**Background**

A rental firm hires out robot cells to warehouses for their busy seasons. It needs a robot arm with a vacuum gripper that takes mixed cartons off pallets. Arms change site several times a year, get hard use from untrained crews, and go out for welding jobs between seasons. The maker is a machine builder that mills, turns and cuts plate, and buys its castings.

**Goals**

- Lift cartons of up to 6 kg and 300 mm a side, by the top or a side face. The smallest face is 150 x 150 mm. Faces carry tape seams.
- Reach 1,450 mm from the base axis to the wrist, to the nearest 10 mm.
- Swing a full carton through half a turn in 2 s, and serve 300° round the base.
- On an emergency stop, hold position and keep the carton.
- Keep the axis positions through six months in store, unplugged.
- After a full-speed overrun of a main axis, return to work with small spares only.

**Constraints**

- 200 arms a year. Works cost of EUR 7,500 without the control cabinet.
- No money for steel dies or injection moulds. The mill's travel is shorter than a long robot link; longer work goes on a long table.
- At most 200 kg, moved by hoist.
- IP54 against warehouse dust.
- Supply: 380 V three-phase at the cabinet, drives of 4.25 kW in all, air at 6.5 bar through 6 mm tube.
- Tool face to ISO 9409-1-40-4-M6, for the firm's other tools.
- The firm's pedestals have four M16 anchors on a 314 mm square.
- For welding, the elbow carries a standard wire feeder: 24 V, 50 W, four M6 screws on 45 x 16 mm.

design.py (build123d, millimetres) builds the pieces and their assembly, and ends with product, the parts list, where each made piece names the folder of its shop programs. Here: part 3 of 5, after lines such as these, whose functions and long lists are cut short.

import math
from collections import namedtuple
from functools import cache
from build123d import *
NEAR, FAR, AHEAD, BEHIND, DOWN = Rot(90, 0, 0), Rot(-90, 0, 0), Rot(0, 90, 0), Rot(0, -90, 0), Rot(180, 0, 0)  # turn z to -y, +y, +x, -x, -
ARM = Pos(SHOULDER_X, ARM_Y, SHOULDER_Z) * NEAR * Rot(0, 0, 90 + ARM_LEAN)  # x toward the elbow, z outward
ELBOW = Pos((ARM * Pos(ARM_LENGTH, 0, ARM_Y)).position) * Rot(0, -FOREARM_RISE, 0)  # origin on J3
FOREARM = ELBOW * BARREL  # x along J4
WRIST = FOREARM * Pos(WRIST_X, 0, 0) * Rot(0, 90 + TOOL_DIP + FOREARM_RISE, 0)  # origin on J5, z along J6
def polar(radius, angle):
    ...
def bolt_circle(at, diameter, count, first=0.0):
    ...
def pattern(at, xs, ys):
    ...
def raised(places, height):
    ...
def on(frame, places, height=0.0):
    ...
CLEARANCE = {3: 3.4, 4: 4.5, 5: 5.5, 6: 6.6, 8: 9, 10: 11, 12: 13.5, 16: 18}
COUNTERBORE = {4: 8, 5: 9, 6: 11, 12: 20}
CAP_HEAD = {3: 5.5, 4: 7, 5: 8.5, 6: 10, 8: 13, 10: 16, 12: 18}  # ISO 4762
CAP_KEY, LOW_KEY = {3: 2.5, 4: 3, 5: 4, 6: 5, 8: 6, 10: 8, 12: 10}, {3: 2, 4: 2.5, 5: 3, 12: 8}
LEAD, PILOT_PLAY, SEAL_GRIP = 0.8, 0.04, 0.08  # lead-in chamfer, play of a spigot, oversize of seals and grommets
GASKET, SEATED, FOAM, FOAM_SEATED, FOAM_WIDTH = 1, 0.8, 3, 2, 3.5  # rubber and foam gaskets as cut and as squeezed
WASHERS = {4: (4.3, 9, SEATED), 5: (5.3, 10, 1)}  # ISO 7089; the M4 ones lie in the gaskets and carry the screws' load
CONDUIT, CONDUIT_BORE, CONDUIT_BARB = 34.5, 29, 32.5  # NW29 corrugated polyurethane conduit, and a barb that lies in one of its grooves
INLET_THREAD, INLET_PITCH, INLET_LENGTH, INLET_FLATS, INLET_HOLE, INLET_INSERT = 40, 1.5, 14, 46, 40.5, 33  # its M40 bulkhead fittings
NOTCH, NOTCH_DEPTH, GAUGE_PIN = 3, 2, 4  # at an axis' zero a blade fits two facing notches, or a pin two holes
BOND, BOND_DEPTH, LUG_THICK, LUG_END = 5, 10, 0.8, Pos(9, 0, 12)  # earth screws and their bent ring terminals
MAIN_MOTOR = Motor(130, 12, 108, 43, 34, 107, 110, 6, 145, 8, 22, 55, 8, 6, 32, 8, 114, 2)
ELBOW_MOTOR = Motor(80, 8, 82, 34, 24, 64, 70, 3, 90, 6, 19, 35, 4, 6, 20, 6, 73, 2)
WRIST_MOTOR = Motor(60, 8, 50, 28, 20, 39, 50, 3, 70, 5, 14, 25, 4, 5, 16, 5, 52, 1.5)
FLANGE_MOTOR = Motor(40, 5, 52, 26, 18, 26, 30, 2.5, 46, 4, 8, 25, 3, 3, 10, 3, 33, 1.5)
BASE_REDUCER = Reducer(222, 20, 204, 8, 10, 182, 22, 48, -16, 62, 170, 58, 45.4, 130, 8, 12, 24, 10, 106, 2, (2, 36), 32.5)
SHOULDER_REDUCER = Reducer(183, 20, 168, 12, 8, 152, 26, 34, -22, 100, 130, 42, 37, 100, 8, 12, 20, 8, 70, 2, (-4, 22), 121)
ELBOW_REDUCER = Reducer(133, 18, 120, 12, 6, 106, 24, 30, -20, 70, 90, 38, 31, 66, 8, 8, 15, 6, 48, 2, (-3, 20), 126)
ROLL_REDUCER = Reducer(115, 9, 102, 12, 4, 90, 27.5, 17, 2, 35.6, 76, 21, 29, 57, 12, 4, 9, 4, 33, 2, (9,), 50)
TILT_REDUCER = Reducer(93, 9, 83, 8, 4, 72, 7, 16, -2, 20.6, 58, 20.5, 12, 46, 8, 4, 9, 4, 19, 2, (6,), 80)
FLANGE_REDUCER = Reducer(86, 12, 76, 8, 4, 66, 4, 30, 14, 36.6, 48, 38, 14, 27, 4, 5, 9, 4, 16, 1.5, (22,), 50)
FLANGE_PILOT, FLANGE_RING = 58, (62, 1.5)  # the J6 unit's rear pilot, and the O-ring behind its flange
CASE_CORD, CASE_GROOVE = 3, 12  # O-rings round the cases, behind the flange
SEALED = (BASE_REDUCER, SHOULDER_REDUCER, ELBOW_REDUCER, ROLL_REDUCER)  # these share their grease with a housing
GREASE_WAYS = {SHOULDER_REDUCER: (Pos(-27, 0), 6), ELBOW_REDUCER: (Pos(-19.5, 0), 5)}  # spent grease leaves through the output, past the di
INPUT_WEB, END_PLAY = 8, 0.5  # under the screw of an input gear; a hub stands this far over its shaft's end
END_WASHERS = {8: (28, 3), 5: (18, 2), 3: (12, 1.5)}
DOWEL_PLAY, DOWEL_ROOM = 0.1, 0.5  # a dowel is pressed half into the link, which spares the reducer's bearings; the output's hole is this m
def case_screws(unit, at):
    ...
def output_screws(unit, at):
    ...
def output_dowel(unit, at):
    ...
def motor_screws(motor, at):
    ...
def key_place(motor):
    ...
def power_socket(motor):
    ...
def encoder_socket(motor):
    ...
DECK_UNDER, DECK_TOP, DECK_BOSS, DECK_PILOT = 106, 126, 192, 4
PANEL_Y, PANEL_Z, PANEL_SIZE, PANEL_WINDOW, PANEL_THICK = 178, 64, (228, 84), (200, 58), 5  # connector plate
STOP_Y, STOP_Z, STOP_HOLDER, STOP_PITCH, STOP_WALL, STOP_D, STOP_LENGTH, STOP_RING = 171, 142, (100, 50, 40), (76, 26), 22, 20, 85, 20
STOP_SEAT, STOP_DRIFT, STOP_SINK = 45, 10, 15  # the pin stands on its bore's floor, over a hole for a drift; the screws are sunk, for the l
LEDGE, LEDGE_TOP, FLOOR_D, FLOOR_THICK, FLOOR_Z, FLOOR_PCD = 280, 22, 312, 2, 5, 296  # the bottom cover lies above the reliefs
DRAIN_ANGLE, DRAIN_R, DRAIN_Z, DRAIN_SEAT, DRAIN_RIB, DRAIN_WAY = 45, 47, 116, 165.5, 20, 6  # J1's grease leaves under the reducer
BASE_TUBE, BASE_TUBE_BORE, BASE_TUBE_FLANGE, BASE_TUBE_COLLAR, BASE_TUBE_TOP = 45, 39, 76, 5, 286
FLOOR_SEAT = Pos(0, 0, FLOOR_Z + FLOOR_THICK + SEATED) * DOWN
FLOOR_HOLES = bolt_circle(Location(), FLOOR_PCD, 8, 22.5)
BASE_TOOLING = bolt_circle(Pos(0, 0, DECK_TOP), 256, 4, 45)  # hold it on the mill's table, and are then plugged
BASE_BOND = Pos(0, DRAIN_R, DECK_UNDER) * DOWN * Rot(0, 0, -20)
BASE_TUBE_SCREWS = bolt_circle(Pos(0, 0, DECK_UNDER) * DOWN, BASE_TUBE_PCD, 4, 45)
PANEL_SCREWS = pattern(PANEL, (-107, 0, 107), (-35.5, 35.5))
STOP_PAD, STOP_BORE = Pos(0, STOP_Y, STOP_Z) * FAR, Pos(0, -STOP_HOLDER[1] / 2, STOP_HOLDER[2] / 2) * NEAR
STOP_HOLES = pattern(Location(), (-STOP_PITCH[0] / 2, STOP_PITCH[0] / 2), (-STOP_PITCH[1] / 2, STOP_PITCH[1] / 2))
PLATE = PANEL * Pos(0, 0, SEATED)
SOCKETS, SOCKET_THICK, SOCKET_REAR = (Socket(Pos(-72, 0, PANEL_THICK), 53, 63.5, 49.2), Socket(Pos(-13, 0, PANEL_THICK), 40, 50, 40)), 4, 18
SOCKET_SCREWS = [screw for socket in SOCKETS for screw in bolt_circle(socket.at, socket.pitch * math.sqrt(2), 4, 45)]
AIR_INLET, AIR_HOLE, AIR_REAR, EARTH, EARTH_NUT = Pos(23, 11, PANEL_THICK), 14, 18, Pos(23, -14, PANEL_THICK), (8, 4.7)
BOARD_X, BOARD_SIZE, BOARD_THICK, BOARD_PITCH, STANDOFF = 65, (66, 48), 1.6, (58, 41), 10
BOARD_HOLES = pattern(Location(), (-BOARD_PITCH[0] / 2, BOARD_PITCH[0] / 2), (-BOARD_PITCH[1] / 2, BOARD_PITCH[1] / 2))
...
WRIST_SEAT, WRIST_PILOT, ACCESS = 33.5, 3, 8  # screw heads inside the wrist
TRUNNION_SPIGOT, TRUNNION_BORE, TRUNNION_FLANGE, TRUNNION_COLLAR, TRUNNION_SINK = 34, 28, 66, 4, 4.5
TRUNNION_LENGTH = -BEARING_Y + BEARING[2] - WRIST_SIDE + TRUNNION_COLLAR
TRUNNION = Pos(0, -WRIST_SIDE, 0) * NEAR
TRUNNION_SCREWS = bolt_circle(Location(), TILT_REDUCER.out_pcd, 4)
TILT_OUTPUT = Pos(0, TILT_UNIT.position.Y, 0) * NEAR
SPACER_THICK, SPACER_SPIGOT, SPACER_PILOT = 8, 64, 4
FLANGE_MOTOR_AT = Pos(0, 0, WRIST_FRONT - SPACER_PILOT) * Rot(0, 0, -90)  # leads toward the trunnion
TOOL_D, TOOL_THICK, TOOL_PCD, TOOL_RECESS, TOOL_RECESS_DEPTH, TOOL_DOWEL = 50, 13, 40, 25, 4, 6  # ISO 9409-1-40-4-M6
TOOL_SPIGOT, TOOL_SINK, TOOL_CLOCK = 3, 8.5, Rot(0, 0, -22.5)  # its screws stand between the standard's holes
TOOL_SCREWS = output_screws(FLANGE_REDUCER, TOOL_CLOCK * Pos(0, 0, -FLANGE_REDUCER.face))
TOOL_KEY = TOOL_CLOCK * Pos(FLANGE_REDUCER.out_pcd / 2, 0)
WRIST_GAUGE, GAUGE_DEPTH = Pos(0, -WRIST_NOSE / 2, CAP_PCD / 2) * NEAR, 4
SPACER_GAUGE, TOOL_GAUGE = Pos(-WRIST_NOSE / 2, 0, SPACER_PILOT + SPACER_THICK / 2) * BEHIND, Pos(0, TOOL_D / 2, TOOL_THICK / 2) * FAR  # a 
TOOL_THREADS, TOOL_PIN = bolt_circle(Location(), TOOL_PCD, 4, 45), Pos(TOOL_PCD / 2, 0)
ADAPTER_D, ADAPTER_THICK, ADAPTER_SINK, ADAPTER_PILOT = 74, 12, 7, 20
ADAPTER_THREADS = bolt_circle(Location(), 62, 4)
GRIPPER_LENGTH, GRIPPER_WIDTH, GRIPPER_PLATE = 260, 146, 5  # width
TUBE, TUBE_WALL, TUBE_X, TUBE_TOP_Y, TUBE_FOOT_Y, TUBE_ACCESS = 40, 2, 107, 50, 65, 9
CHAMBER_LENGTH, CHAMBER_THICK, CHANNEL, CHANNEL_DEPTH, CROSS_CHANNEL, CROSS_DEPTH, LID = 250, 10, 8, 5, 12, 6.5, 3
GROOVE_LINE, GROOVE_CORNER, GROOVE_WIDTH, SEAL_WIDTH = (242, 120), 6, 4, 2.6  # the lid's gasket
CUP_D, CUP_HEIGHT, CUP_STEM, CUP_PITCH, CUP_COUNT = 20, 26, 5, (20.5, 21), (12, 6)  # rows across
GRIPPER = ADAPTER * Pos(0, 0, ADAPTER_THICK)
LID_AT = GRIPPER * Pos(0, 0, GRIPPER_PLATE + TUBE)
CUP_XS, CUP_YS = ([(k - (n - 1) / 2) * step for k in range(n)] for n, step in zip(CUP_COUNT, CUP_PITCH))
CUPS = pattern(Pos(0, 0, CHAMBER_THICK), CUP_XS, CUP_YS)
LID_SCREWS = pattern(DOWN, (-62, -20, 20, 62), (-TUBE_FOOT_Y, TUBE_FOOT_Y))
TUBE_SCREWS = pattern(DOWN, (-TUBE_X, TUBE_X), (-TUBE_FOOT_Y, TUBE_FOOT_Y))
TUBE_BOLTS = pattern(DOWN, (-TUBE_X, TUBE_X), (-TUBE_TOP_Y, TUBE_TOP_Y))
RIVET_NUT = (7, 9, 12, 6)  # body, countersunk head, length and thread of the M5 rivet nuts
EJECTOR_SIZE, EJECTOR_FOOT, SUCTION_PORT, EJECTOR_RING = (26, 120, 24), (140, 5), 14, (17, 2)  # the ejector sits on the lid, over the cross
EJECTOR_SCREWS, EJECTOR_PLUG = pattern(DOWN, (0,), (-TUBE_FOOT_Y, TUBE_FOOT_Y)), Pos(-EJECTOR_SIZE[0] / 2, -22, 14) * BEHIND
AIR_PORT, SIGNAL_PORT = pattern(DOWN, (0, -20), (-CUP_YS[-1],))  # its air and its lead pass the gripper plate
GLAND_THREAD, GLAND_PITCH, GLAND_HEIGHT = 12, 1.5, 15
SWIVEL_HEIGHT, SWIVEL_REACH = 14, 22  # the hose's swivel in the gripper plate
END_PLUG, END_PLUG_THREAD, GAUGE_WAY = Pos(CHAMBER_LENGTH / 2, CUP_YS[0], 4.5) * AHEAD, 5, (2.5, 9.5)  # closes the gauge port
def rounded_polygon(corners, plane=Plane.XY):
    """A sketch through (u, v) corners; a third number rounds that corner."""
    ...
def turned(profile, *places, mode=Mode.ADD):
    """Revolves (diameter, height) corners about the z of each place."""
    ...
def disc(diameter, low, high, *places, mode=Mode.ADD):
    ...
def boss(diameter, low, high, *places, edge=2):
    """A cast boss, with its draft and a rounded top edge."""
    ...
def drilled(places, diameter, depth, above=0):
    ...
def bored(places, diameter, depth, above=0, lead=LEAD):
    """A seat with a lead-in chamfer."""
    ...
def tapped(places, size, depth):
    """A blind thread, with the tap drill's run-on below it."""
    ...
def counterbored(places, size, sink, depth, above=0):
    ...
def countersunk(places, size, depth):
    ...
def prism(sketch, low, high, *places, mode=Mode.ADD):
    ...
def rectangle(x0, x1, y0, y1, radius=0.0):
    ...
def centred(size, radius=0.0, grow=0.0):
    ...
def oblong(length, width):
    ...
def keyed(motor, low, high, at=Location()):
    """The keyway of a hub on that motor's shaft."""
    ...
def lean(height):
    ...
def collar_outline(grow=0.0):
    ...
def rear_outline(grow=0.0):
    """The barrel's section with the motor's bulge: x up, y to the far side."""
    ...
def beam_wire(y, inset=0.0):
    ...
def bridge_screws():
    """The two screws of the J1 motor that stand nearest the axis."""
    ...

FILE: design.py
def make_clamp_bracket():
    (width, length), (tab, height), t = BRACKET_FOOT, BRACKET_TAB, BRACKET_THICK
    with BuildPart() as bracket:
        prism(rounded_polygon([(-length, 0), (0, 0, 2 * t), (0, height), (-t, height), (-t, t, t), (-length, t)]), -width / 2, width / 2, NEAR)
        prism(rectangle(-height, -BRACKET_NECK, -tab / 2, tab / 2, 3), -t, 0, AHEAD)
        drilled(raised(BRACKET_HOLES, t), CLEARANCE[4], t)
        drilled(CLAMP_HOLES, 3, t)
    return bracket.part


def saddle(opening, wall, low, high):
    with BuildPart() as clamp:
        prism(rectangle(-CLAMP_WIDTH / 2, CLAMP_WIDTH / 2, -BRACKET_TAB[0] / 2, BRACKET_TAB[0] / 2, 5), 0, CLAMP_EAR)
        for half, mode in ((opening / 2 + wall, Mode.ADD), (opening / 2, Mode.SUBTRACT)):
            arch = rounded_polygon([(0, -half), (0, half), (-opening / 2 - half, half, half - 0.5), (-opening / 2 - half, -half, half - 0.5)])
            prism(arch, low, high, AHEAD, mode=mode)
        drilled(pattern(Pos(0, 0, CLAMP_EAR), (0,), (-CLAMP_PITCH / 2, CLAMP_PITCH / 2)), CLEARANCE[3], CLAMP_EAR)
    return clamp.part


def make_saddle_clamp():
    return saddle(*SADDLE, -CLAMP_WIDTH / 2, CLAMP_WIDTH / 2)


def make_harness_clamp():
    return saddle(*HARNESS_SADDLE, CLAMP_Z - CLAMP_SPAN[1], CLAMP_Z - CLAMP_SPAN[0])


def conduit_socket(floor, top):
    """The inside of a socket, from its mouth down: the conduit is pushed in past the barb."""
    return [(CONDUIT + 1.5, top), (CONDUIT_BARB, top - 3), (CONDUIT_BARB, top - 4), (CONDUIT + 0.3, top - 4), (CONDUIT + 0.3, floor), (CONDUIT_BORE, floor)]


def make_conduit_swivel():
    """Four fingers grip the conduit; the waist turns in a clamp between two collars, and the nose lines the wall's hole"""
    low, high, (slit, depth) = CLAMP_SPAN[0] - SWIVEL_PLAY, CLAMP_SPAN[1] + SWIVEL_PLAY, SWIVEL_SLIT
    with BuildPart() as swivel:
        turned([(SWIVEL_COLLAR - 3, -SWIVEL_NOSE, 0.8), (SWIVEL_COLLAR, -SWIVEL_NOSE), (SWIVEL_COLLAR, low), (SWIVEL_WAIST, low), (SWIVEL_WAIST, high), (SWIVEL_SOCKET, high), (SWIVEL_SOCKET, SWIVEL_TOP),
                *conduit_socket(high + 2, SWIVEL_TOP), (CONDUIT_BORE, -4, 30)])
        prism(centred((SWIVEL_SOCKET + 2, slit)), SWIVEL_TOP - depth, SWIVEL_TOP, Location(), Rot(0, 0, 90), mode=Mode.SUBTRACT)
    return swivel.part


def cover_wells(outside, screws):
    """Wells that sink the screws of a printed cover; it stands on their feet, and its rim on the foam."""
    with BuildPart(mode=Mode.PRIVATE) as wells:
        disc(COUNTERBORE[4] + 4, 0, 30, *screws)
        add(outside, mode=Mode.INTERSECT)
    add(wells.part)
    prism(centred((300, 300)), 0, FOAM_SEATED, mode=Mode.SUBTRACT)
    disc(COVER_FOOT, 0, FOAM_SEATED, *screws)
    counterbored(raised(screws, COVER_FLANGE), 4, 0, COVER_FLANGE, 30)


def side_cover_body(wall):
    top = centred(SIDE_COVER_TOP, 22 - wall, -wall).moved(Pos(*SIDE_COVER_SHIFT, SIDE_COVER_DEPTH - wall))
    rim = collar_outline(-wall)
    return Solid.make_loft([rim.wire(), rim.moved(Pos(0, 0, SIDE_COVER_RIM - wall / 2)).wire(), top.wire()], ruled=True)


def make_side_cover():
    with BuildPart() as outside:
        add(side_cover_body(0))
        fillet(outside.faces().sort_by(Axis.Z)[-1].edges(), 6)
        with BuildPart():
            prism(rectangle(40, COLLAR_SIZE[0], -SIDE_COVER_FLAT[0] / 2, SIDE_COVER_FLAT[0] / 2), FOAM_SEATED, SIDE_COVER_FLAT[1], Rot(0, 0, 225))
            prism(collar_outline(-1), 0, SIDE_COVER_DEPTH, mode=Mode.INTERSECT)
    with BuildPart() as cover:
        add(outside.part)
        add(side_cover_body(PRINT_WALL), mode=Mode.SUBTRACT)
        cover_wells(outside.part, SIDE_COVER_SCREWS)
    return cover.part


def make_rear_cover():
    with BuildPart() as outside:
        prism(rear_outline(), 0, REAR_COVER_DEPTH)
        fillet(outside.faces().sort_by(Axis.Z)[-1].edges(), 8)
    with BuildPart() as room:
        prism(rear_outline(-PRINT_WALL), 0, REAR_COVER_DEPTH - PRINT_WALL)
        fillet(room.faces().sort_by(Axis.Z)[-1].edges(), 8 - PRINT_WALL)
    with BuildPart() as cover:
        add(outside.part)
        boss(REAR_COVER_BOSS, REAR_COVER_DEPTH - 1, REAR_COVER_DEPTH + 3, edge=1.5)
        add(room.part, mode=Mode.SUBTRACT)
        cover_wells(outside.part, REAR_COVER_SCREWS)
    return cover.part


def foam_gasket(outline):
    with BuildPart() as gasket:
        prism(outline(), 0, FOAM)
        prism(outline(-FOAM_WIDTH), 0, FOAM, mode=Mode.SUBTRACT)
    return gasket.part


def make_side_gasket():
    return foam_gasket(collar_outline)


def make_rear_gasket():
    return foam_gasket(rear_outline)


CAP_SECTION = [(0, CAP_THICK), (CAP - 1.6, CAP_THICK), (CAP, CAP_THICK - 0.8), (CAP, 0), (CAP_MOUTH - 0.2, 0), (CAP_MOUTH - 0.2, 0.5 - CAP_SPIGOT), (CAP_MOUTH - 1.2, -CAP_SPIGOT), (0, -CAP_SPIGOT)]


def make_wrist_cap():
    with BuildPart() as cap:
        turned(CAP_SECTION)
        countersunk(raised(CAP_SCREWS, CAP_THICK), 3, CAP_THICK)
    return cap.part


# ================================================================ pieces in the forearm and wrist
def make_belt_gasket():
    holes = [Pos(screw.position.X, screw.position.Z) for screw in BELT_COVER_SCREWS]
    with BuildPart() as room:
        prism(Face(beam_wire(0, BEAM_WALL + lean(BEAM_JOINT))), 0, GASKET)
        disc(13, 0, GASKET, *holes, mode=Mode.SUBTRACT)
    with BuildPart() as gasket:
        prism(Face(beam_wire(0, lean(BEAM_JOINT))), 0, GASKET)
        add(room.part, mode=Mode.SUBTRACT)
        drilled(raised(holes, GASKET), WASHERS[4][1], GASKET)
    return gasket.part


def make_motor_plate():
    with BuildPart() as plate:
        prism(centred(MOTOR_PLATE, 6), 0, MOTOR_PLATE_THICK)
        drilled([DOWN], WRIST_MOTOR.pilot + 0.4, MOTOR_PLATE_THICK)
        drilled(motor_screws(WRIST_MOTOR, Location()), 5, MOTOR_PLATE_THICK)
        inward, outward = MOTOR_PLATE_TRAVEL
        prism(oblong(CLEARANCE[5] + inward + outward, CLEARANCE[5]), 0, MOTOR_PLATE_THICK, *[screw * Pos((inward - outward) / 2, 0) for screw in PLATE_SCREWS], mode=Mode.SUBTRACT)
    return plate.part


TRUNNION_SEAT = BEARING[0] + BEARING_GRIP
TRUNNION_SECTION = [(TRUNNION_BORE + 2, -4), (TRUNNION_SPIGOT - 1, -4), (TRUNNION_SPIGOT - PILOT_PLAY, -3.5), (TRUNNION_SPIGOT - PILOT_PLAY, 0), (TRUNNION_SEAT - 2, 0), (TRUNNION_SEAT, 1), (TRUNNION_SEAT, TRUNNION_LENGTH - TRUNNION_COLLAR),
                    (TRUNNION_FLANGE, TRUNNION_LENGTH - TRUNNION_COLLAR), (TRUNNION_FLANGE, TRUNNION_LENGTH), (TRUNNION_BORE + 6, TRUNNION_LENGTH), (TRUNNION_BORE, TRUNNION_LENGTH - 3), (TRUNNION_BORE, -3)]


def make_trunnion():
    with BuildPart() as trunnion:
        turned(TRUNNION_SECTION)
        counterbored(raised(TRUNNION_SCREWS, TRUNNION_LENGTH), 4, TRUNNION_SINK, TRUNNION_LENGTH)
        tapped(raised(SPOOL_SCREWS, TRUNNION_LENGTH), 3, 7)
    return trunnion.part


def make_cable_cartridge():
    """J6's flat cables wind and unwind in it like a clock spring. Its ears lie in notches under the cap, and it stays clear of the bearing."""
    outer, height, (length, width, thick) = CAP_MOUTH - 0.6, MOUTH_DEPTH - CAP_SPIGOT, CARTRIDGE_EAR
    low, high = RIBBON_Z - (RIBBON_WIDTH + 1) / 2, RIBBON_Z + (RIBBON_WIDTH + 1) / 2
    with BuildPart() as cartridge:
        turned([(CARTRIDGE_BORE, CARTRIDGE_FLOOR), (outer - 1, CARTRIDGE_FLOOR), (outer, CARTRIDGE_FLOOR + 0.5), (outer, height), (CARTRIDGE_BORE, height)])
        prism(oblong(length - 0.8, width - 0.8), height - thick, height, *CARTRIDGE_EARS)
        prism(centred((outer / 2, RIBBON_SLOT)), low, high, OUTER_GRIP, mode=Mode.SUBTRACT)
        prism(rectangle(RIBBON_LIP, 2 * RIBBON_LIP, 0, 2 * RIBBON_SLOT), low, high, OUTER_GRIP, mode=Mode.SUBTRACT)
        disc(GRIP_POCKET, low, height, OUTER_GRIP, mode=Mode.SUBTRACT)
    return cartridge.part


def make_cable_hub():
    """It turns with the wrist. The flat cables bend in through its slot, pass the grip, and fold down its eye to the J6 motor."""
    with BuildSketch() as slot:
        with BuildLine() as middle:
            bend = CenterArc((0, 0), RIBBON_BEND[0], -30, 30 + RIBBON_BEND[1])
            Line(bend @ 1, bend @ 1 + (bend % 1) * GRIP_D)
        SlotArc(middle.wire(), RIBBON_SLOT)
    with BuildPart() as hub:
        turned([(0, -SPOOL_SPIGOT), (TRUNNION_BORE - 0.4, -SPOOL_SPIGOT), (TRUNNION_BORE - 0.4, 0), (CARTRIDGE_BORE - 1, 0), (CARTRIDGE_BORE - 1, SPOOL_FLANGE), (SPOOL, SPOOL_FLANGE), (SPOOL, SPOOL_HEIGHT), (0, SPOOL_HEIGHT)])
        prism(slot.sketch, SPOOL_FLANGE, SPOOL_HEIGHT, SPOOL_BEND, mode=Mode.SUBTRACT)
        disc(GRIP_POCKET, SPOOL_FLANGE, SPOOL_HEIGHT, INNER_GRIP, mode=Mode.SUBTRACT)
        disc(SPOOL_EYE, -SPOOL_SPIGOT, SPOOL_HEIGHT, SPOOL_WAY, mode=Mode.SUBTRACT)
        countersunk(raised(SPOOL_SCREWS, SPOOL_FLANGE), 3, SPOOL_FLANGE)
    return hub.part


SPACER_TOP = SPACER_PILOT + SPACER_THICK
SPACER_SECTION = [(FLANGE_MOTOR.pilot + 1, 0), (SPACER_SPIGOT - 1, 0), (SPACER_SPIGOT - PILOT_PLAY, 0.5), (SPACER_SPIGOT - PILOT_PLAY, SPACER_PILOT), (WRIST_NOSE, SPACER_PILOT), (WRIST_NOSE, SPACER_TOP), (FLANGE_PILOT + 1, SPACER_TOP),
                  (FLANGE_PILOT, SPACER_TOP - 0.5), (FLANGE_PILOT, SPACER_TOP - FLANGE_REDUCER.back - 0.3), (FLANGE_MOTOR.pilot, SPACER_TOP - FLANGE_REDUCER.back - 0.3), (FLANGE_MOTOR.pilot, 0.5)]


def make_motor_flange():
    with BuildPart() as flange:
        turned(SPACER_SECTION)
        drilled(case_screws(FLANGE_REDUCER, Pos(0, 0, SPACER_TOP)), CLEARANCE[4], SPACER_THICK)
        drilled(motor_screws(FLANGE_MOTOR, Location()), 4, SPACER_TOP)
        drilled([SPACER_GAUGE], GAUGE_PIN, GAUGE_DEPTH)
    return flange.part


TOOL_SECTION = [(0, -TOOL_SPIGOT), (FLANGE_REDUCER.bore - 1, -TOOL_SPIGOT), (FLANGE_REDUCER.bore - PILOT_PLAY, 0.5 - TOOL_SPIGOT), (FLANGE_REDUCER.bore - PILOT_PLAY, 0), (TOOL_D, 0), (TOOL_D, TOOL_THICK - 0.5), (TOOL_D - 1, TOOL_THICK),
                (TOOL_RECESS + 0.8, TOOL_THICK), (TOOL_RECESS, TOOL_THICK - 0.4), (TOOL_RECESS, TOOL_THICK - TOOL_RECESS_DEPTH), (0, TOOL_THICK - TOOL_RECESS_DEPTH)]


def make_tool_flange():  # ISO 9409-1-40-4-M6
    with BuildPart() as flange:
        turned(TOOL_SECTION)
        counterbored(raised(TOOL_SCREWS, TOOL_THICK), 5, TOOL_SINK, TOOL_THICK)
        drilled(raised(TOOL_THREADS, TOOL_THICK), 6, TOOL_THICK)
        drilled([TOOL_PIN * Pos(0, 0, TOOL_THICK)], TOOL_DOWEL, TOOL_THICK)
        drilled([TOOL_KEY], FLANGE_REDUCER.dowel, 0, FLANGE_REDUCER.dowel)
        drilled([TOOL_GAUGE], GAUGE_PIN, GAUGE_DEPTH)
    return flange.part


# ================================================================ gripper
ADAPTER_SECTION = [(0, -TOOL_SPIGOT), (TOOL_RECESS - 1, -TOOL_SPIGOT), (TOOL_RECESS - PILOT_PLAY, 0.5 - TOOL_SPIGOT), (TOOL_RECESS - PILOT_PLAY, 0), (ADAPTER_D - 2, 0), (ADAPTER_D, 1), (ADAPTER_D, ADAPTER_THICK),
                   (ADAPTER_PILOT, ADAPTER_THICK), (ADAPTER_PILOT, ADAPTER_THICK + TOOL_SPIGOT - 0.5), (ADAPTER_PILOT - 1, ADAPTER_THICK + TOOL_SPIGOT), (0, ADAPTER_THICK + TOOL_SPIGOT)]


def make_adapter():
    with BuildPart() as adapter:
        turned(ADAPTER_SECTION)
        counterbored(raised(TOOL_THREADS, ADAPTER_THICK), 6, ADAPTER_SINK, ADAPTER_THICK)
        drilled([TOOL_PIN * Pos(0, 0, ADAPTER_THICK)], TOOL_DOWEL + 0.1, ADAPTER_THICK)
        drilled(raised(ADAPTER_THREADS, ADAPTER_THICK), 5, ADAPTER_THICK)
    return adapter.part


def make_gripper_plate():
    with BuildPart() as plate:
        prism(centred((GRIPPER_LENGTH, GRIPPER_WIDTH), 3), 0, GRIPPER_PLATE)
        drilled([DOWN], ADAPTER_PILOT + 0.3, GRIPPER_PLATE)
        countersunk(raised(ADAPTER_THREADS, GRIPPER_PLATE), 5, GRIPPER_PLATE)
        countersunk(TUBE_BOLTS, 5, GRIPPER_PLATE)
        drilled([AIR_PORT], AIR_HOLE + 0.5, GRIPPER_PLATE)
        drilled([SIGNAL_PORT], GLAND_THREAD, GRIPPER_PLATE)
    return plate.part


TUBE_TOP_HOLES, TUBE_FOOT_HOLES = (pattern(DOWN, (0,), (-y, y)) for y in (TUBE_TOP_Y, TUBE_FOOT_Y))


def make_gripper_tube():
    with BuildPart() as tube:
        for grow, mode in ((0, Mode.ADD), (-TUBE_WALL, Mode.SUBTRACT)):
            prism(centred((TUBE, TUBE), TUBE_WALL + grow, grow), -GRIPPER_WIDTH / 2, GRIPPER_WIDTH / 2, Pos(0, 0, TUBE / 2) * NEAR, mode=mode)
        body, head = RIVET_NUT[:2]
        turned([(0, -TUBE_WALL), (body, -TUBE_WALL), (body, (body - head) / 2), (head, 0), (0, 0)], *TUBE_TOP_HOLES, mode=Mode.SUBTRACT)
        drilled(TUBE_FOOT_HOLES, TUBE_ACCESS, TUBE_WALL)  # screw and driver pass the top wall
        drilled(TUBE_FOOT_HOLES, CLEARANCE[4], TUBE)
    return tube.part


def make_chamber_lid():
    with BuildPart() as lid:
        prism(centred((CHAMBER_LENGTH, GRIPPER_WIDTH)), 0, LID)
        countersunk(LID_SCREWS, 4, LID)
        drilled(TUBE_SCREWS + EJECTOR_SCREWS, CLEARANCE[4], LID)
        drilled([DOWN], SUCTION_PORT, LID)
    return lid.part


def groove_band(width, height):
    """It runs round all the channels, inside the screws."""
    with BuildPart() as band:
        for grow, mode in ((width / 2, Mode.ADD), (-width / 2, Mode.SUBTRACT)):
            prism(centred(GROOVE_LINE, GROOVE_CORNER + grow, grow), 0, height, mode=mode)
    return band.part


def make_chamber_gasket():
    return groove_band(SEAL_WIDTH, GASKET)


def make_vacuum_chamber():
    groove = groove_band(GROOVE_WIDTH, SEATED)
    with BuildPart() as chamber:
        prism(centred((CHAMBER_LENGTH, GRIPPER_WIDTH)), 0, CHAMBER_THICK)
        add(groove, mode=Mode.SUBTRACT)
        # a channel over each row of cups, and one across them
        prism(oblong(2 * CUP_XS[-1] + CHANNEL, CHANNEL), 0, CHANNEL_DEPTH, *pattern(Location(), (0,), CUP_YS), mode=Mode.SUBTRACT)
        prism(centred((CROSS_CHANNEL, 2 * CUP_YS[-1] + CHANNEL), CHANNEL / 2), 0, CROSS_DEPTH, mode=Mode.SUBTRACT)
        drilled(CUPS, 5, CHAMBER_THICK)
        drilled(LID_SCREWS + TUBE_SCREWS + EJECTOR_SCREWS, 4, CHAMBER_THICK)
        tapped([END_PLUG], 5, END_PLUG_THREAD)
        drilled([END_PLUG], *GAUGE_WAY)
    return chamber.part


# ================================================================ bought: servo motors
def motor_section(motor):
    """The frame's square, with its corners cut away for the screws."""
    half, cut = motor.frame / 2, (motor.pcd - CAP_HEAD[motor.screw] - 2) / math.sqrt(2) - motor.frame / 2
    return rounded_polygon([(half, cut), (cut, half), (-cut, half), (-half, cut), (-half, -cut), (-cut, -half), (cut, -half), (half, -cut)])


def motor_plug(motor, socket, root):
    size = round(0.17 * motor.frame)
    turned([(0, -root), (size - 2, -root), (size - 2, -0.6 * size), (size, -0.6 * size), (size, 0), (0, 0)], socket)


@cache
def motor_stator(motor):
    box, stand = round(0.3 * motor.frame), motor.socket - motor.frame / 2
    with BuildPart() as stator:
        prism(centred((motor.frame, motor.frame), motor.frame / 12), -motor.plate, 0)
        prism(motor_section(motor), -motor.stator, -motor.plate)
        turned([(0, 0), (motor.pilot - PILOT_PLAY, 0), (motor.pilot - PILOT_PLAY, motor.spigot - 0.5), (motor.pilot - 1, motor.spigot), (0, motor.spigot)])
        prism(centred((box, box), 2), -stand - 2, -0.4 * stand, power_socket(motor))
        prism(rounded_polygon([(-box / 2, -0.4 * stand), (-box / 2 - 0.27 * stand, -stand - 2), (-box / 2, -stand - 2)]), 2 - box / 2, box / 2 - 2, power_socket(motor) * NEAR)
        motor_plug(motor, power_socket(motor), stand + 2)
        drilled(motor_screws(motor, Location()), CLEARANCE[motor.screw], 0, motor.plate)
        disc(motor.shaft + 4.1, -motor.stator, motor.spigot, mode=Mode.SUBTRACT)
        disc(motor.frame / 2 + 1, 6 - motor.stator, -motor.plate - 4, mode=Mode.SUBTRACT)
        face_groove(motor.ring, motor.cord, Location())
    return stator.part


def shaft_keyway(motor):
    prism(oblong(motor.key_length, motor.key), 0, motor.key, key_place(motor), mode=Mode.SUBTRACT)


@cache
def motor_rotor(motor):
    """Shaft, magnet drum, brake disc and code disc."""
    journal, drum, brake, code = motor.shaft + 4, motor.frame / 2, -motor.stator - 4, -motor.stator - motor.brake - 5
    with BuildPart() as rotor:
        turned([(0, motor.reach), (motor.shaft - 1, motor.reach), (motor.shaft, motor.reach - 0.5), (motor.shaft, motor.collar), (journal, motor.collar), (journal, code), (0, code)])
        disc(drum, 7 - motor.stator, -motor.plate - 5)
        disc(1.2 * drum, brake - 4, brake)
        disc(drum, code - 1, code)
        shaft_keyway(motor)
        drilled([Pos(0, 0, motor.reach)], motor.end, 2.5 * motor.end)
    return rotor.part


@cache
def motor_brake(motor):
    with BuildPart() as brake:
        prism(motor_section(motor), -motor.stator - motor.brake, -motor.stator)
        drilled([Pos(0, 0, -motor.stator)], 0.6 * motor.frame + 2, 8.2)
        drilled([Pos(0, 0, -motor.stator)], motor.shaft + 5, motor.brake)
    return brake.part


@cache
def motor_encoder(motor):
    front, size = -motor.stator - motor.brake, round(0.78 * motor.frame)
    with BuildPart() as encoder:
        turned([(0, front - motor.encoder), (size, front - motor.encoder, 2), (size, front), (0, front)])
        motor_plug(motor, encoder_socket(motor), 0.25 * motor.frame)
        drilled([Pos(0, 0, front)], motor.frame / 2 + 3, 9)
    return encoder.part


def parallel_key(motor):
    with BuildPart() as key:
        prism(oblong(motor.key_length, motor.key), 0, motor.key)
    return key.part


# ================================================================ bought: reducers
def face_groove(ring, cord, at):
    turned([(ring, -0.8 * cord), (ring + 2.7 * cord, -0.8 * cord), (ring + 2.7 * cord, 0), (ring, 0)], at, mode=Mode.SUBTRACT)


def in_groove(at, cord):
    return at * Pos(0, 0, -0.3 * cord)


def bearing_row(unit, grow=0.0):
    half = min((unit.body - unit.out) / 4, 4) + grow
    return [(unit.out - 2 * half, 0), (unit.out, -half), (unit.out + 2 * half, 0), (unit.out, half)]


def row_places(unit, at=Location()):
    return [at * Pos(0, 0, z) for z in unit.rows]


def reducer_bearing(unit):
    with BuildPart() as rollers:
        turned(bearing_row(unit))
    return rollers.part


def case_ring(unit):
    return unit.body - 5


def reducer_case(unit, pilot=None, ring=None):
    rear, body, floor = (pilot or unit.body) - PILOT_PLAY, unit.body - PILOT_PLAY, unit.floor - 0.2
    with BuildPart() as case:
        turned([(unit.mouth, -unit.back), (rear - 1.6, -unit.back), (rear, 0.8 - unit.back), (rear, 0), (unit.flange, 0), (unit.flange, unit.thick), (body, unit.thick), (body, unit.front - 0.8), (body - 1.6, unit.front),
                (unit.out + 0.1, unit.front), (unit.out + 0.1, floor), (unit.mouth, floor)])
        turned(bearing_row(unit, 0.05), *row_places(unit), mode=Mode.SUBTRACT)
        drilled(case_screws(unit, Location()), CLEARANCE[unit.screw], 0, unit.thick)
        if ring:
            face_groove(*ring, DOWN)
        if unit in SEALED:
            turned([(case_ring(unit), -2), (unit.body, -2), (unit.body, 2), (case_ring(unit), 2)], Pos(0, 0, -CASE_GROOVE), mode=Mode.SUBTRACT)
    return case.part


def reducer_output(unit, recess=None):
    out = unit.out - PILOT_PLAY
    with BuildPart() as output:
        turned([(unit.bore, unit.floor), (out, unit.floor), (out, unit.face - 0.5), (out - 1, unit.face), (unit.bore, unit.face)])
        turned(bearing_row(unit, 0.05), *row_places(unit), mode=Mode.SUBTRACT)
        drilled(output_screws(unit, Location()), unit.out_screw, unit.thread)
        if recess:
            drilled([Pos(0, 0, unit.floor) * DOWN], *recess)
        if unit is BASE_REDUCER:
            drilled([BASE_UNIT.inverse() * DRAIN_MOUTH], DRAIN_WAY, unit.face - unit.floor)
        if unit in GREASE_WAYS:
            place, size = GREASE_WAYS[unit]
            disc(size, unit.floor, unit.face, place, mode=Mode.SUBTRACT)
        drilled([output_dowel(unit, Location())], unit.dowel + DOWEL_PLAY, unit.dowel + DOWEL_ROOM)
        face_groove(unit.ring, unit.cord, Pos(0, 0, unit.face))
    return output.part


def output_ring(unit, at):
    return in_groove(at * Pos(0, 0, unit.face), unit.cord) * o_ring(unit.ring, unit.cord)


def output_pin(unit, at):
    return output_dowel(unit, at) * Pos(0, 0, -unit.dowel) * dowel(unit.dowel, 2 * unit.dowel)

def centre_shaft():
    """The hollow input of the J1 reducer, from the face that takes the centre gear."""
    sleeve, pilot, bore = BASE_REDUCER.mouth - 0.1, BASE_GEAR_BORE - PILOT_PLAY, BASE_TUBE + 3
    with BuildPart() as shaft:
        turned([(bore, 8), (pilot - 1, 8), (pilot, 7.5), (pilot, 0), (BASE_GEAR_RECESS, 0), (BASE_GEAR_RECESS, -12), (sleeve, -12), (sleeve, -60), (bore, -60)])
        drilled(BASE_GEAR_SCREWS, 6, 12)
    return shaft.part


def input_gear(motor, unit, length):
    """The sun gear of a coaxial cycloidal reducer, bored for the motor's shaft."""
    seat = motor.reach + INPUT_WEB
    with BuildPart() as gear:
        disc(unit.bore - 0.1, motor.collar, length)
        bored([Pos(0, 0, motor.collar) * DOWN], motor.shaft, motor.reach + END_PLAY - motor.collar, lead=0.5)
        keyed(motor, motor.collar, motor.reach)
        drilled([Pos(0, 0, seat)], CLEARANCE[motor.end], INPUT_WEB)
        drilled([Pos(0, 0, seat)], CAP_HEAD[motor.end] + 2, 0, length - seat)
    return gear.part


def hollow_wave_generator():
    """The J4 input, from the back of the gear."""
    sleeve, pilot, end = ROLL_REDUCER.mouth - 0.1, ROLL_INPUT - PILOT_PLAY, ROLL_GEAR_WIDTH
    with BuildPart() as shaft:
        turned([(ROLL_GEAR_BORE, 0), (pilot, 0), (pilot, 5.5), (sleeve, 5.5), (sleeve, ROLL_INPUT_END + 1.5), (ROLL_GEAR_BORE, ROLL_INPUT_END + 1.5)], Pos(0, 0, end))
        drilled(raised(ROLL_GEAR_SCREWS, -end), 3, 5.5)
    return shaft.part


def shaft_wave_generator():
    """The J5 input, whose shaft end is that of the motor."""
    motor, shoulder = WRIST_MOTOR, PULLEY.position.Z
    with BuildPart() as shaft:
        turned([(0, 0.5), (TILT_REDUCER.mouth - 0.1, 0.5), (TILT_REDUCER.mouth - 0.1, shoulder), (motor.shaft, shoulder), (motor.shaft, motor.reach - 0.5), (motor.shaft - 1, motor.reach), (0, motor.reach)])
        shaft_keyway(motor)
    return shaft.part


def bored_wave_generator():
    """The J6 input: keyed on the motor's shaft, and drawn against its collar by an end screw."""
    motor = FLANGE_MOTOR
    low, high = motor.collar, motor.reach + END_PLAY
    with BuildPart() as hub:
        disc(FLANGE_REDUCER.mouth - 0.1, SPACER_TOP - 3, high)
        disc(2 * motor.shaft, low, SPACER_TOP - 3)
        bored([Pos(0, 0, low) * DOWN], motor.shaft, high - low, lead=0.5)
        keyed(motor, low, high)
    return hub.part


# ================================================================ bought: belt drive, bearing and seals
PITCH_RADIUS, BELT_LAND, BELT_BACK, BELT_TOOTH = PULLEY_TEETH * BELT_PITCH / (2 * math.pi), 0.38, 0.8, 1.15  # HTD 3M


def pulley():
    tip, top = PITCH_RADIUS - BELT_LAND, PULLEY_RIM + PULLEY_FACE
    groove = [(tip, -1.15), (tip - 1.3, -0.65), (tip - 1.3, 0.65), (tip, 1.15)]
    with BuildPart() as wheel:
        prism(rounded_polygon([polar(r, 360 * k / PULLEY_TEETH + math.degrees(u / tip)) for k in range(PULLEY_TEETH) for r, u in groove]), PULLEY_RIM, top)
        disc(2 * tip + 5, 0, PULLEY_RIM, Location(), Pos(0, 0, top))
        disc(PULLEY_HUB, top, PULLEY_LENGTH)
        bored([DOWN], WRIST_MOTOR.shaft, PULLEY_LENGTH, lead=0.4)
        keyed(WRIST_MOTOR, 0, PULLEY_LENGTH)
        drilled([PULLEY_SCREW], 4, PULLEY_HUB / 2)
    return wheel.part


def belt_point(along, out):
    """Round the loop from the top of the first pulley, and outward from the pitch line."""
    half = BELT_TEETH * BELT_PITCH / 2
    turns, along = divmod(along % (2 * half), half)
    x, y = polar(PITCH_RADIUS + out, 90 - math.degrees(max(along - BELT_CENTRES, 0) / PITCH_RADIUS))
    x += min(along, BELT_CENTRES)
    return (BELT_CENTRES - x, -y) if turns else (x, y)


def belt():
    tooth = [(-1.05, 0), (-0.5, BELT_TOOTH), (0.5, BELT_TOOTH), (1.05, 0)]
    back = 2 * (PITCH_RADIUS + BELT_BACK)
    with BuildPart() as loop:
        prism(oblong(BELT_CENTRES + back, back), -BELT_WIDTH / 2, BELT_WIDTH / 2, Pos(BELT_CENTRES / 2, 0))
        prism(rounded_polygon([belt_point(k * BELT_PITCH + u, -BELT_LAND - depth) for k in range(BELT_TEETH) for u, depth in tooth]), -BELT_WIDTH / 2, BELT_WIDTH / 2, mode=Mode.SUBTRACT)
    return loop.part


def bearing_ring(outer):
    bore, size, width = BEARING
    middle, land = (bore + size) / 2, 2.7
    low, high = (middle + land, size) if outer else (bore, middle - land)
    with BuildPart() as ring:
        turned([(low, 0, 0.4), (high, 0, 0.4), (high, width, 0.4), (low, width, 0.4)])
        with Locations((0, 0, width / 2)):
            Torus(middle / 2, 2.3, mode=Mode.SUBTRACT)
    return ring.part


def bearing_balls():
    middle = (BEARING[0] + BEARING[1]) / 2
    with BuildPart() as balls:
        with Locations(*bolt_circle(Pos(0, 0, BEARING[2] / 2), middle, 28)):
            Sphere(2.25)
        turned([(middle - 1.6, 4), (middle + 1.6, 4), (middle + 1.6, 7.7), (middle - 1.6, 7.7)])
    return balls.part


def lip_seal(shaft, size, width):
    """The air side lies on z = 0."""
    ring = [(0.93, 0), (1, 0.1), (1, 0.9), (0.93, 1), (0.76, 1), (0.72, 0.28)]
    lip = [(0.3, 0.28), (0.3, 0.95), (0.23, 0.95), (0, 0.72), (0.2, 0.28), (0.22, 0)]
    with BuildPart() as seal:
        turned([(shaft + a * (size + SEAL_GRIP - shaft), b * width) for a, b in ring] + [(shaft + 2 * a * width, b * width) for a, b in lip])
    return seal.part


@cache
def o_ring(bore, cord):
    with BuildPart() as ring:
        Torus((bore + cord) / 2, cord / 2)
    return ring.part


def grommet(hole, panel, leads):
    """It grips each lead in a hole of its own, and is slit to take leads with plugs; the slits are left out."""
    waist, flange, lip = hole + SEAL_GRIP, int(1.2 * hole), 1.8
    with BuildPart() as ring:
        turned([(0, lip), (flange, lip, 0.8), (flange, 0), (waist, 0), (waist, -panel), (hole + 3, -panel), (hole - 1, -panel - lip), (0, -panel - lip)])
        for x, y, size in leads:
            disc(size, -panel - lip, lip, Pos(x, y), mode=Mode.SUBTRACT)
    return ring.part


def bung(hole, length, leads=()):
    with BuildPart() as plug:
        turned([(0, 0), (hole + BUNG_GRIP, 0), (hole + BUNG_GRIP, 2 - length), (hole - 0.6, -length), (0, -length)])
        for x, y, size in leads:
            disc(size, -length, 0, Pos(x, y), mode=Mode.SUBTRACT)
    return plug.part


# ================================================================ bought: fasteners and fittings
def hexagon(flats, low, high, mode=Mode.ADD):
    prism(rounded_polygon([polar(flats / math.sqrt(3), a) for a in range(0, 360, 60)]), low, high, mode=mode)


@cache
def screw(standard, size, length):
    head, key = {"ISO4762": ([(size, 0), (CAP_HEAD[size], 0), (CAP_HEAD[size], 0.9 * size), (0.9 * CAP_HEAD[size], size), (0, size)], CAP_KEY[size]),
                 "ISO7380": ([(size, 0), (1.9 * size, 0), (1.9 * size, 0.1 * size), (1.6 * size, 0.33 * size), (0.8 * size, 0.55 * size), (0, 0.55 * size)], LOW_KEY.get(size)),
                 "ISO10642": ([(size, -0.62 * size), (2.24 * size, 0), (0, 0)], LOW_KEY.get(size)),
                 "ISO4026": ([(size, 0), (0, 0)], size / 2)}[standard]
    top = head[-1][1]
    with BuildPart() as part:
        turned([(0, -length), (0.78 * size, -length), (size, 0.11 * size - length), *head])
        hexagon(key, top - 0.45 * size, top, Mode.SUBTRACT)
    return part.part


@cache
def nut(size, flats, height):
    with BuildPart() as part:
        hexagon(flats, 0, height)
        drilled([DOWN], size, height)
    return part.part


@cache
def rivet_nut():  # drawn before it is set
    body, head, length, thread = RIVET_NUT
    with BuildPart() as part:
        turned([(5, -length), (body - 0.8, -length), (body, 0.4 - length), (body, (body - head) / 2), (head, 0), (5.6, 0), (5.6, thread - length), (5, thread - length)])
    return part.part


@cache
def ring_terminal():
    with BuildPart() as lug:
        disc(2 * BOND - 0.5, 0, LUG_THICK)
        prism(rectangle(0, LUG_END.position.X, -1.7, 1.7), 0, LUG_THICK)
        disc(4.9, LUG_THICK / 2 - LUG_END.position.Z, 0, LUG_END)
        drilled([DOWN], WASHERS[BOND][0], LUG_THICK)
    return lug.part


@cache
def washer(bore, size, thick):
    with BuildPart() as part:
        turned([(bore, 0), (size, 0), (size, thick), (bore, thick)])
    return part.part


@cache
def dowel(size, length):
    with BuildPart() as pin:
        turned([(0, 0), (0.8 * size, 0), (size, 0.1 * size), (size, length - 0.1 * size), (0.8 * size, length), (0, length)])
    return pin.part


@cache
def screw_plug(size, length, collar, height, key):
    with BuildPart() as plug:
        turned([(0, -length), (size - 1.2, -length), (size, 0.6 - length), (size, 0), (collar, 0), (collar, height - 0.5), (collar - 1, height), (0, height)])
        hexagon(key, height - 0.8 * key, height, Mode.SUBTRACT)
    return plug.part


def bayonet_socket(size):
    shell = size.hole - 0.6
    with BuildPart() as socket:
        prism(centred((size.flange, size.flange), 4), 0, SOCKET_THICK)
        turned([(0, -SOCKET_REAR), (shell, -SOCKET_REAR), (shell, 22), (shell - 4, 22), (shell - 4, 10), (0, 10)])
        prism(centred((3, 3)), 10, 21, Pos(shell / 2 - 2.5, 0))  # keys the plug
        drilled(bolt_circle(DOWN, size.pitch * math.sqrt(2), 4, 45), CLEARANCE[4], SOCKET_THICK)
    return socket.part


def air_union():
    with BuildPart() as union:
        hexagon(17, 0, 5)
        disc(AIR_HOLE, -AIR_REAR, 0)
        disc(12, 5, 12)
        drilled([Pos(0, 0, 12)], 6.2, 10)
        drilled([Pos(0, 0, 12)], 4, AIR_REAR + 12)
    return union.part


def conduit_fitting():
    with BuildPart() as fitting:
        turned([(0, -INLET_LENGTH), (INLET_THREAD, -INLET_LENGTH), (INLET_THREAD, 0), (37, 0), (37, 16), (40, 16), (40, 20), (0, 20)])
        hexagon(INLET_FLATS, 0, 8)
        disc(CONDUIT_BORE, -INLET_LENGTH, 20, mode=Mode.SUBTRACT)
        disc(INLET_INSERT, -INLET_LENGTH, BUNG_LENGTH - INLET_LENGTH, mode=Mode.SUBTRACT)
    return fitting.part


def fitting_swivel():
    with BuildPart() as socket:
        turned([(37.1, 8.1), (45, 8.1), (45, 42, 2), *conduit_socket(23, 42), (CONDUIT_BORE, 20), (40.1, 20), (40.1, 15.9), (37.1, 15.9)])
    return socket.part


def cable_duct():
    start, corner = DUCT_MOUTH.position, Vector(CHANNEL_HOLE_X, 0, 0)
    with BuildPart() as duct:
        with BuildLine():
            FilletPolyline(start, corner, corner + (0, 0, CHANNEL_TOP + DUCT_SEAT), radius=DUCT_BEND)
        with BuildSketch(Plane(DUCT_MOUTH)):
            Circle(DUCT / 2)
            Circle(DUCT_BORE / 2, mode=Mode.SUBTRACT)
        sweep()
    return duct.part


def ribbon_grip():
    with BuildPart() as grip:
        turned([(0, 0), (GRIP_D - 1, 0), (GRIP_D, 1), (GRIP_D, GRIP_LENGTH), (0, GRIP_LENGTH)])
        prism(centred((GRIP_D + 1, 2 * RIBBON)), 0, RIBBON_WIDTH + 1.5, mode=Mode.SUBTRACT)
    return grip.part


def ribbon_coupler():
    with BuildPart() as coupler:
        prism(centred(COUPLER_SIZE, 2), 0, COUPLER_SIZE[2])
        prism(oblong(2 * COUPLER_HOLES[1].position.Y + 10, 10), 0, COUPLER_EAR, Rot(0, 0, 90))
        drilled(COUPLER_HOLES, CLEARANCE[4], 0, COUPLER_EAR)
    return coupler.part


def twin_clamp():
    length, _, height = HOSE_CLAMP_SIZE
    with BuildPart() as clamp:
        prism(centred(HOSE_CLAMP_SIZE, 3), 0, height)
        for way, size in ((-1, 6), (1, 5)):  # each groove is 0.3 shallower than its lead
            prism(oblong(2 * size - 0.6, size), -length / 2, length / 2, Pos(0, way * HOSE_PITCH / 2) * AHEAD, mode=Mode.SUBTRACT)
        drilled(HOSE_CLAMP_HOLES, CLEARANCE[4], 0, height)
    return clamp.part


def ejector():
    (width, length, height), (foot, thick) = EJECTOR_SIZE, EJECTOR_FOOT
    with BuildPart() as unit:
        prism(centred((width, foot), 2), 0, thick)
        prism(centred(EJECTOR_SIZE), thick, height)
        disc(10, 0, 11, EJECTOR_PLUG)
        drilled(EJECTOR_SCREWS, CLEARANCE[4], thick)
        drilled([DOWN], SUCTION_PORT, height / 2)
        face_groove(*EJECTOR_RING, DOWN)
        drilled([DOWN * AIR_PORT * Pos(0, 0, height)], 6.2, 12)
        drilled([Pos(0, length / 2, 16) * FAR], 12, 4)  # exhaust
    return unit.part


def hose_swivel():
    outlet = Pos(0, 0, SWIVEL_HEIGHT) * NEAR
    with BuildPart() as elbow:
        disc(AIR_HOLE, -GRIPPER_PLATE - 7, 0)
        hexagon(17, 0, 4)
        turned([(0, 4), (13, 4), (13, SWIVEL_HEIGHT + 7, 2), (0, SWIVEL_HEIGHT + 7)])
        disc(12, 0, SWIVEL_REACH, outlet)
        disc(4, -GRIPPER_PLATE - 7, SWIVEL_HEIGHT + 3, mode=Mode.SUBTRACT)
        disc(3.5, 0, SWIVEL_REACH, outlet, mode=Mode.SUBTRACT)
    return elbow.part


def cable_gland():
    with BuildPart() as gland:
        disc(GLAND_THREAD, -8, 0)
        hexagon(15, 0, 3)
        turned([(0, 3), (14.5, 3), (14.5, GLAND_HEIGHT, 3), (0, GLAND_HEIGHT)])
        disc(5, -8, GLAND_HEIGHT, mode=Mode.SUBTRACT)
    return gland.part


@cache
def suction_cup():
    outside = [(13, 0), (18, 2), (19, 7), (14.5, 10.5), (19, 14), (19, 16), (14.5, 19.5), (CUP_D, CUP_HEIGHT - 2), (CUP_D, CUP_HEIGHT)]
    with BuildPart() as cup:
        turned([(2.2, -CUP_STEM), (5, -CUP_STEM), (5, 0), *outside, *[(d - 2.4, z) for d, z in outside[:1:-1]], (2.2, 5)])
    return cup.part


# ================================================================ bought: wire feeder
def both_sides(points):
    return [[(way * x, y) for x, y in points[::way]] for way in (1, -1)]


def feeder_body():
    right, left = both_sides(FEEDER_OUTLINE)
    with BuildPart() as body:
        prism(rounded_polygon([(*corner, 3) for corner in right + left]), -FEEDER_THICK, 0)
        for arm in FEEDER_ARMS:
            for outline in both_sides(arm):
                prism(rounded_polygon(outline), 0, FEEDER_RELIEF)
        turned([(0, 0), (FEEDER_HUB, 0), (FEEDER_HUB, 11), (FEEDER_HUB + 2, 11), (FEEDER_HUB + 2, 12), (0, 12)], *FEEDER_ROLLS)
        disc(FEEDER_ROD[0], -4, FEEDER_ROD[1], *FEEDER_RODS)
        disc(FEEDER_ROD_END[0], 0, FEEDER_ROD_END[1], *raised(FEEDER_RODS, FEEDER_ROD[1]))
        for place, size in FEEDER_STUDS:
            disc(size + 3, -FEEDER_RELIEF, 0, place)
            drilled([place], size, FEEDER_STUD_LENGTH + 2)
        # its motor and foot
        turned([(0, -FEEDER_THICK - 32), (62, -FEEDER_THICK - 32, 5), (62, -FEEDER_THICK), (0, -FEEDER_THICK)], Pos(0, 40))
        prism(rectangle(-31, 31, 0, FEEDER_FOOT), FEEDER.position.Y - POST_Y[1], -FEEDER_THICK)
        drilled([FEEDER.inverse() * screw for screw in FEEDER_SCREWS], CLEARANCE[6], 0, FEEDER_FOOT)
    return body.part


@cache
def feeder_roll():
    with BuildPart() as roll:
        turned([(FEEDER_HUB, 0), (FEEDER_ROLL_D, 0), (FEEDER_ROLL_D, 4.5), (FEEDER_ROLL_D - 2, 5.5), (FEEDER_ROLL_D, 6.5), (FEEDER_ROLL_D, 11), (FEEDER_HUB, 11)])
    return roll.part


@cache
def feeder_knob():
    size, height = FEEDER_KNOB
    with BuildPart() as knob:
        turned([(0, 0), (size - 2, 0), (size, 5), (size, height, 1.5), (0, height)])
        drilled([DOWN], FEEDER_ROD_END[0], FEEDER_ROD_END[1] + 2)
    return knob.part


@cache
def feeder_stud(size):
    with BuildPart() as stud:
        turned([(0, -FEEDER_STUD_LENGTH), (size, -FEEDER_STUD_LENGTH), (size, 0), (1.7 * size, 0), (1.7 * size, 2.5, 1), (0, 2.5)])
    return stud.part


# ================================================================ places of the copies
MAIN_MOTORS, MAIN_ROTORS = [BASE_MOTOR, SHOULDER_MOTOR], [BASE_ROTOR, SHOULDER_MOTOR]
WRIST_MOTORS, WRIST_ROTORS = [ELBOW * ROLL_MOTOR, FOREARM * TILT_MOTOR], [ELBOW * ROLL_ROTOR, FOREARM * TILT_MOTOR]
PULLEYS = [FOREARM * TILT_MOTOR * PULLEY, FOREARM * TILT_INPUT * PULLEY]
HUBS = (SHOULDER_END, ELBOW_END)
BRACKETS = [TURRET_BRACKET, *[ARM * hub_cover_place(hub) * hub_bracket(hub) for hub in HUBS]]
CAPS = [FOREARM * NEAR_CAP, FOREARM * FAR_CAP]
GRIPPER_TUBES = pattern(WRIST * GRIPPER * Pos(0, 0, GRIPPER_PLATE), (-TUBE_X, TUBE_X), (0,))
GREASE_PLUGS = BASE_PLUGS + SHOULDER_PLUGS + on(ELBOW, ELBOW_PLUGS + ROLL_PLUGS) + [DRAIN] + on(ARM, ARM_PLUGS)
J3_MOTOR, J6_MOTOR = ELBOW * ELBOW_MOTOR_AT, WRIST * FLANGE_MOTOR_AT
BASE_WASHER, ROLL_WASHER, FLANGE_WASHER = (rotor * Pos(0, 0, motor.reach + END_PLAY) for rotor, motor in ((BASE_ROTOR, MAIN_MOTOR), (WRIST_ROTORS[0], WRIST_MOTOR), (J6_MOTOR, FLANGE_MOTOR)))
ROLL_OUTPUT = FOREARM * ROOT
EARTH_STUD, BONDS = PLATE * EARTH * Pos(0, 0, -PANEL_THICK) * DOWN, [BASE_BOND, ARM * ARM_BOND]
LUGS = [EARTH_STUD * Rot(0, 0, 180), EARTH_STUD * Pos(0, 0, LUG_THICK) * Rot(0, 0, -90), *BONDS]
EARTH_WASHERS = [*raised(LUGS[1:], LUG_THICK), *[PLATE * EARTH * Pos(0, 0, EARTH_NUT[1] + k * WASHERS[BOND][2]) for k in range(2)]]
EARTH_NUTS = [PLATE * EARTH, EARTH_WASHERS[-1] * Pos(0, 0, WASHERS[BOND][2])]  # the first locks the stud; the second holds the cabinet's lug between two washers
FLOOR_SCREWS = on(FLOOR_SEAT, FLOOR_HOLES)
DRIVER_PLUGS = on(FOREARM, FORK_DRIVERS + CHANNEL_DRIVERS)
SWIVEL, GLAND, EJECTOR = WRIST * GRIPPER * AIR_PORT, WRIST * GRIPPER * SIGNAL_PORT, WRIST * LID_AT * DOWN
INLETS = [ARM * ARM_WINDOWS[1], ELBOW * NECK_INLET * Rot(0, 0, 30)]
INSERTS = [inlet * Pos(0, 0, -INLET_LENGTH) * DOWN for inlet in INLETS]
SPOOL_AT = WRIST * TRUNNION * Pos(0, 0, TRUNNION_LENGTH)
GRIPS = [FOREARM * CARTRIDGE * OUTER_GRIP * Pos(0, 0, RIBBON_Z - (RIBBON_WIDTH + 1) / 2), SPOOL_AT * INNER_GRIP * Pos(0, 0, SPOOL_FLANGE)]
GROMMETS = {  # place, hole, wall, and the piece that it sits in
    "Bridge": (BRIDGE_EYE, BRIDGE_HOLE, BRIDGE_THICK, "Cable bridge"),
    "Shoulder": (ARM * ARM_WINDOWS[0], WINDOW, ARM_WALL, "Lower arm"),
    "Neck": (ELBOW * NECK_WINDOW, NECK_HOLE, ELBOW_WALL, "Elbow housing"),
    "Hose": (FOREARM * HOSE_EXIT, HOSE_HOLE, BELT_COVER_WALL, "Belt cover"),
}


def on_case(frame, unit, at):
    return on(frame, case_screws(unit, at), unit.thick)


def on_motor(motor, *places):
    return [screw for at in places for screw in raised(motor_screws(motor, at), motor.plate)]


CAP_SCREW, BUTTON, SUNK, GRUB = "ISO4762", "ISO7380", "ISO10642", "ISO4026"
# Cap screws are of class 12.9. Every screw is set with thread locker, which also seals the blanking screws; it isn't listed as a join
SCREWS = {  # standard, size, length, the places of the heads
    "Base output screw": (CAP_SCREW, 12, 40, raised(output_screws(BASE_REDUCER, BASE_UNIT), DECK_TOP - DECK_UNDER)),
    "Base tube screw": (CAP_SCREW, 5, 12, raised(BASE_TUBE_SCREWS, BASE_TUBE_COLLAR)),
    "Bottom cover screw": (BUTTON, 4, 10, raised(FLOOR_SCREWS, SEATED + FLOOR_THICK)),
    "Deck blanking screw": (GRUB, 8, 6, [at * Pos(0, 0, DECK_UNDER + 2 - DECK_TOP) * DOWN for at in BASE_TOOLING]),
    "Bond screw": (CAP_SCREW, BOND, 10, raised(BONDS, LUG_THICK + WASHERS[BOND][2])),
    "Connector plate screw": (CAP_SCREW, 4, 14, raised(PANEL_SCREWS, SEATED + PANEL_THICK)),
    "Socket screw": (CAP_SCREW, 4, 8, on(PLATE, SOCKET_SCREWS, SOCKET_THICK)),
    "Earth screw": (CAP_SCREW, BOND, 25, raised(EARTH_WASHERS[:1], WASHERS[BOND][2])),
    "Stop holder screw": (CAP_SCREW, 12, 45, on(STOP_PAD, STOP_HOLES, STOP_HOLDER[2] - STOP_SINK)),
    "Standoff screw": (BUTTON, 3, 8, on(PLATE, STANDOFFS, PANEL_THICK)),
    "Board screw": (BUTTON, 3, 6, on(BOARD, BOARD_HOLES, BOARD_THICK)),
    "Base case screw": (CAP_SCREW, 10, 35, on_case(Location(), BASE_REDUCER, BASE_UNIT)),
    "Base gear screw": (CAP_SCREW, 6, 20, on(BASE_GEAR, BASE_GEAR_SCREWS, BASE_GEAR_WIDTH - BASE_GEAR_SINK)),
    "Base pinion screw": (CAP_SCREW, 8, 20, raised([BASE_WASHER], END_WASHERS[8][1])),
    "Main motor screw": (CAP_SCREW, 8, 25, [at * Pos(0, 0, BRIDGE_THICK * (at in bridge_screws())) for at in on_motor(MAIN_MOTOR, *MAIN_MOTORS)]),
    "Shoulder case screw": (CAP_SCREW, 8, 35, on_case(Location(), SHOULDER_REDUCER, SHOULDER_UNIT)),
    "Shoulder input screw": (CAP_SCREW, 8, 25, raised([SHOULDER_MOTOR], MAIN_MOTOR.reach + INPUT_WEB)),
    "Shoulder output screw": (CAP_SCREW, 12, 35, on(ARM, hub_screws(SHOULDER_END))),
    "Elbow output screw": (CAP_SCREW, 8, 30, on(ARM, hub_screws(ELBOW_END))),
    "Arm stop screw": (SUNK, STOP_SCREW, 30, on(ARM, ARM_STOPS, STOP_PLATE)),
    "Blanking screw": (GRUB, 8, 6, on(ARM, ARM_TOOLING)),
    "Arm pad blanking screw": (GRUB, 5, 6, on(ARM, PAD_HOLES)),
    "Hub cover screw": (SUNK, 4, 12, [screw for hub in HUBS for screw in on(ARM * hub_cover_place(hub), hub_cover_screws(hub))]),
    "Bracket screw": (CAP_SCREW, 4, 8, [screw for bracket in BRACKETS for screw in on(bracket, BRACKET_HOLES, BRACKET_THICK)]),
    "Clamp screw": (CAP_SCREW, 3, 8, [screw for bracket in BRACKETS for screw in on(bracket, CLAMP_HOLES, CLAMP_EAR)]),
    "Elbow case screw": (CAP_SCREW, 6, 30, on_case(ELBOW, ELBOW_REDUCER, ELBOW_UNIT)),

    "Elbow motor screw": (CAP_SCREW, 6, 20, on_motor(ELBOW_MOTOR, ELBOW * ELBOW_MOTOR_AT)),
    "Elbow input screw": (CAP_SCREW, 6, 20, on(ELBOW, [ELBOW_MOTOR_AT], ELBOW_MOTOR.reach + INPUT_WEB)),
    "Pad blanking screw": (GRUB, 5, 6, on(ELBOW, NECK_PAD_HOLES)),
    "Roll case screw": (CAP_SCREW, 4, 20, on_case(ELBOW, ROLL_REDUCER, ROLL_UNIT)),
    "Roll gear screw": (CAP_SCREW, 3, 16, on(ELBOW * ROLL_GEAR, ROLL_GEAR_SCREWS)),
    "Roll pinion screw": (CAP_SCREW, 5, 12, raised([ROLL_WASHER], END_WASHERS[5][1])),
    "Wrist motor screw": (CAP_SCREW, 5, 14, on_motor(WRIST_MOTOR, *WRIST_MOTORS)),
    "Side cover screw": (CAP_SCREW, 4, 12, on(ELBOW * SIDE_COVER, SIDE_COVER_SCREWS, COVER_FLANGE)),
    "Rear cover screw": (CAP_SCREW, 4, 14, on(ELBOW * REAR_COVER, REAR_COVER_SCREWS, COVER_FLANGE)),
    "Feeder screw": (CAP_SCREW, 6, 16, on(ELBOW, FEEDER_SCREWS, FEEDER_FOOT)),
    "Roll output screw": (CAP_SCREW, 4, 20, on(FOREARM, output_screws(ROLL_REDUCER, ROOT), ROOT_WALL + ROLL_TUBE_COLLAR)),
    "Tilt case screw": (CAP_SCREW, 4, 16, on(FOREARM, case_screws(TILT_REDUCER, TILT_UNIT * DOWN))),
    "Motor plate screw": (CAP_SCREW, 5, 14, on(FOREARM * TILT_MOTOR, PLATE_SCREWS, MOTOR_PLATE_THICK + WASHERS[5][2])),
    "Pulley screw": (GRUB, 4, 5, [at * PULLEY_SCREW for at in PULLEYS]),
    "Belt cover screw": (CAP_SCREW, 4, 25, on(FOREARM, BELT_COVER_SCREWS, BELT_COVER_SEAT - BEAM_JOINT)),
    "Cap screw": (SUNK, 3, 8, [screw for cap in CAPS for screw in on(cap, CAP_SCREWS, CAP_THICK)]),
    "Tilt output screw": (CAP_SCREW, 4, 14, on(WRIST, output_screws(TILT_REDUCER, TILT_OUTPUT), WRIST_SIDE - WRIST_PILOT - WRIST_SEAT)),
    "Trunnion screw": (CAP_SCREW, 4, 20, on(WRIST * TRUNNION, TRUNNION_SCREWS, TRUNNION_LENGTH - TRUNNION_SINK)),
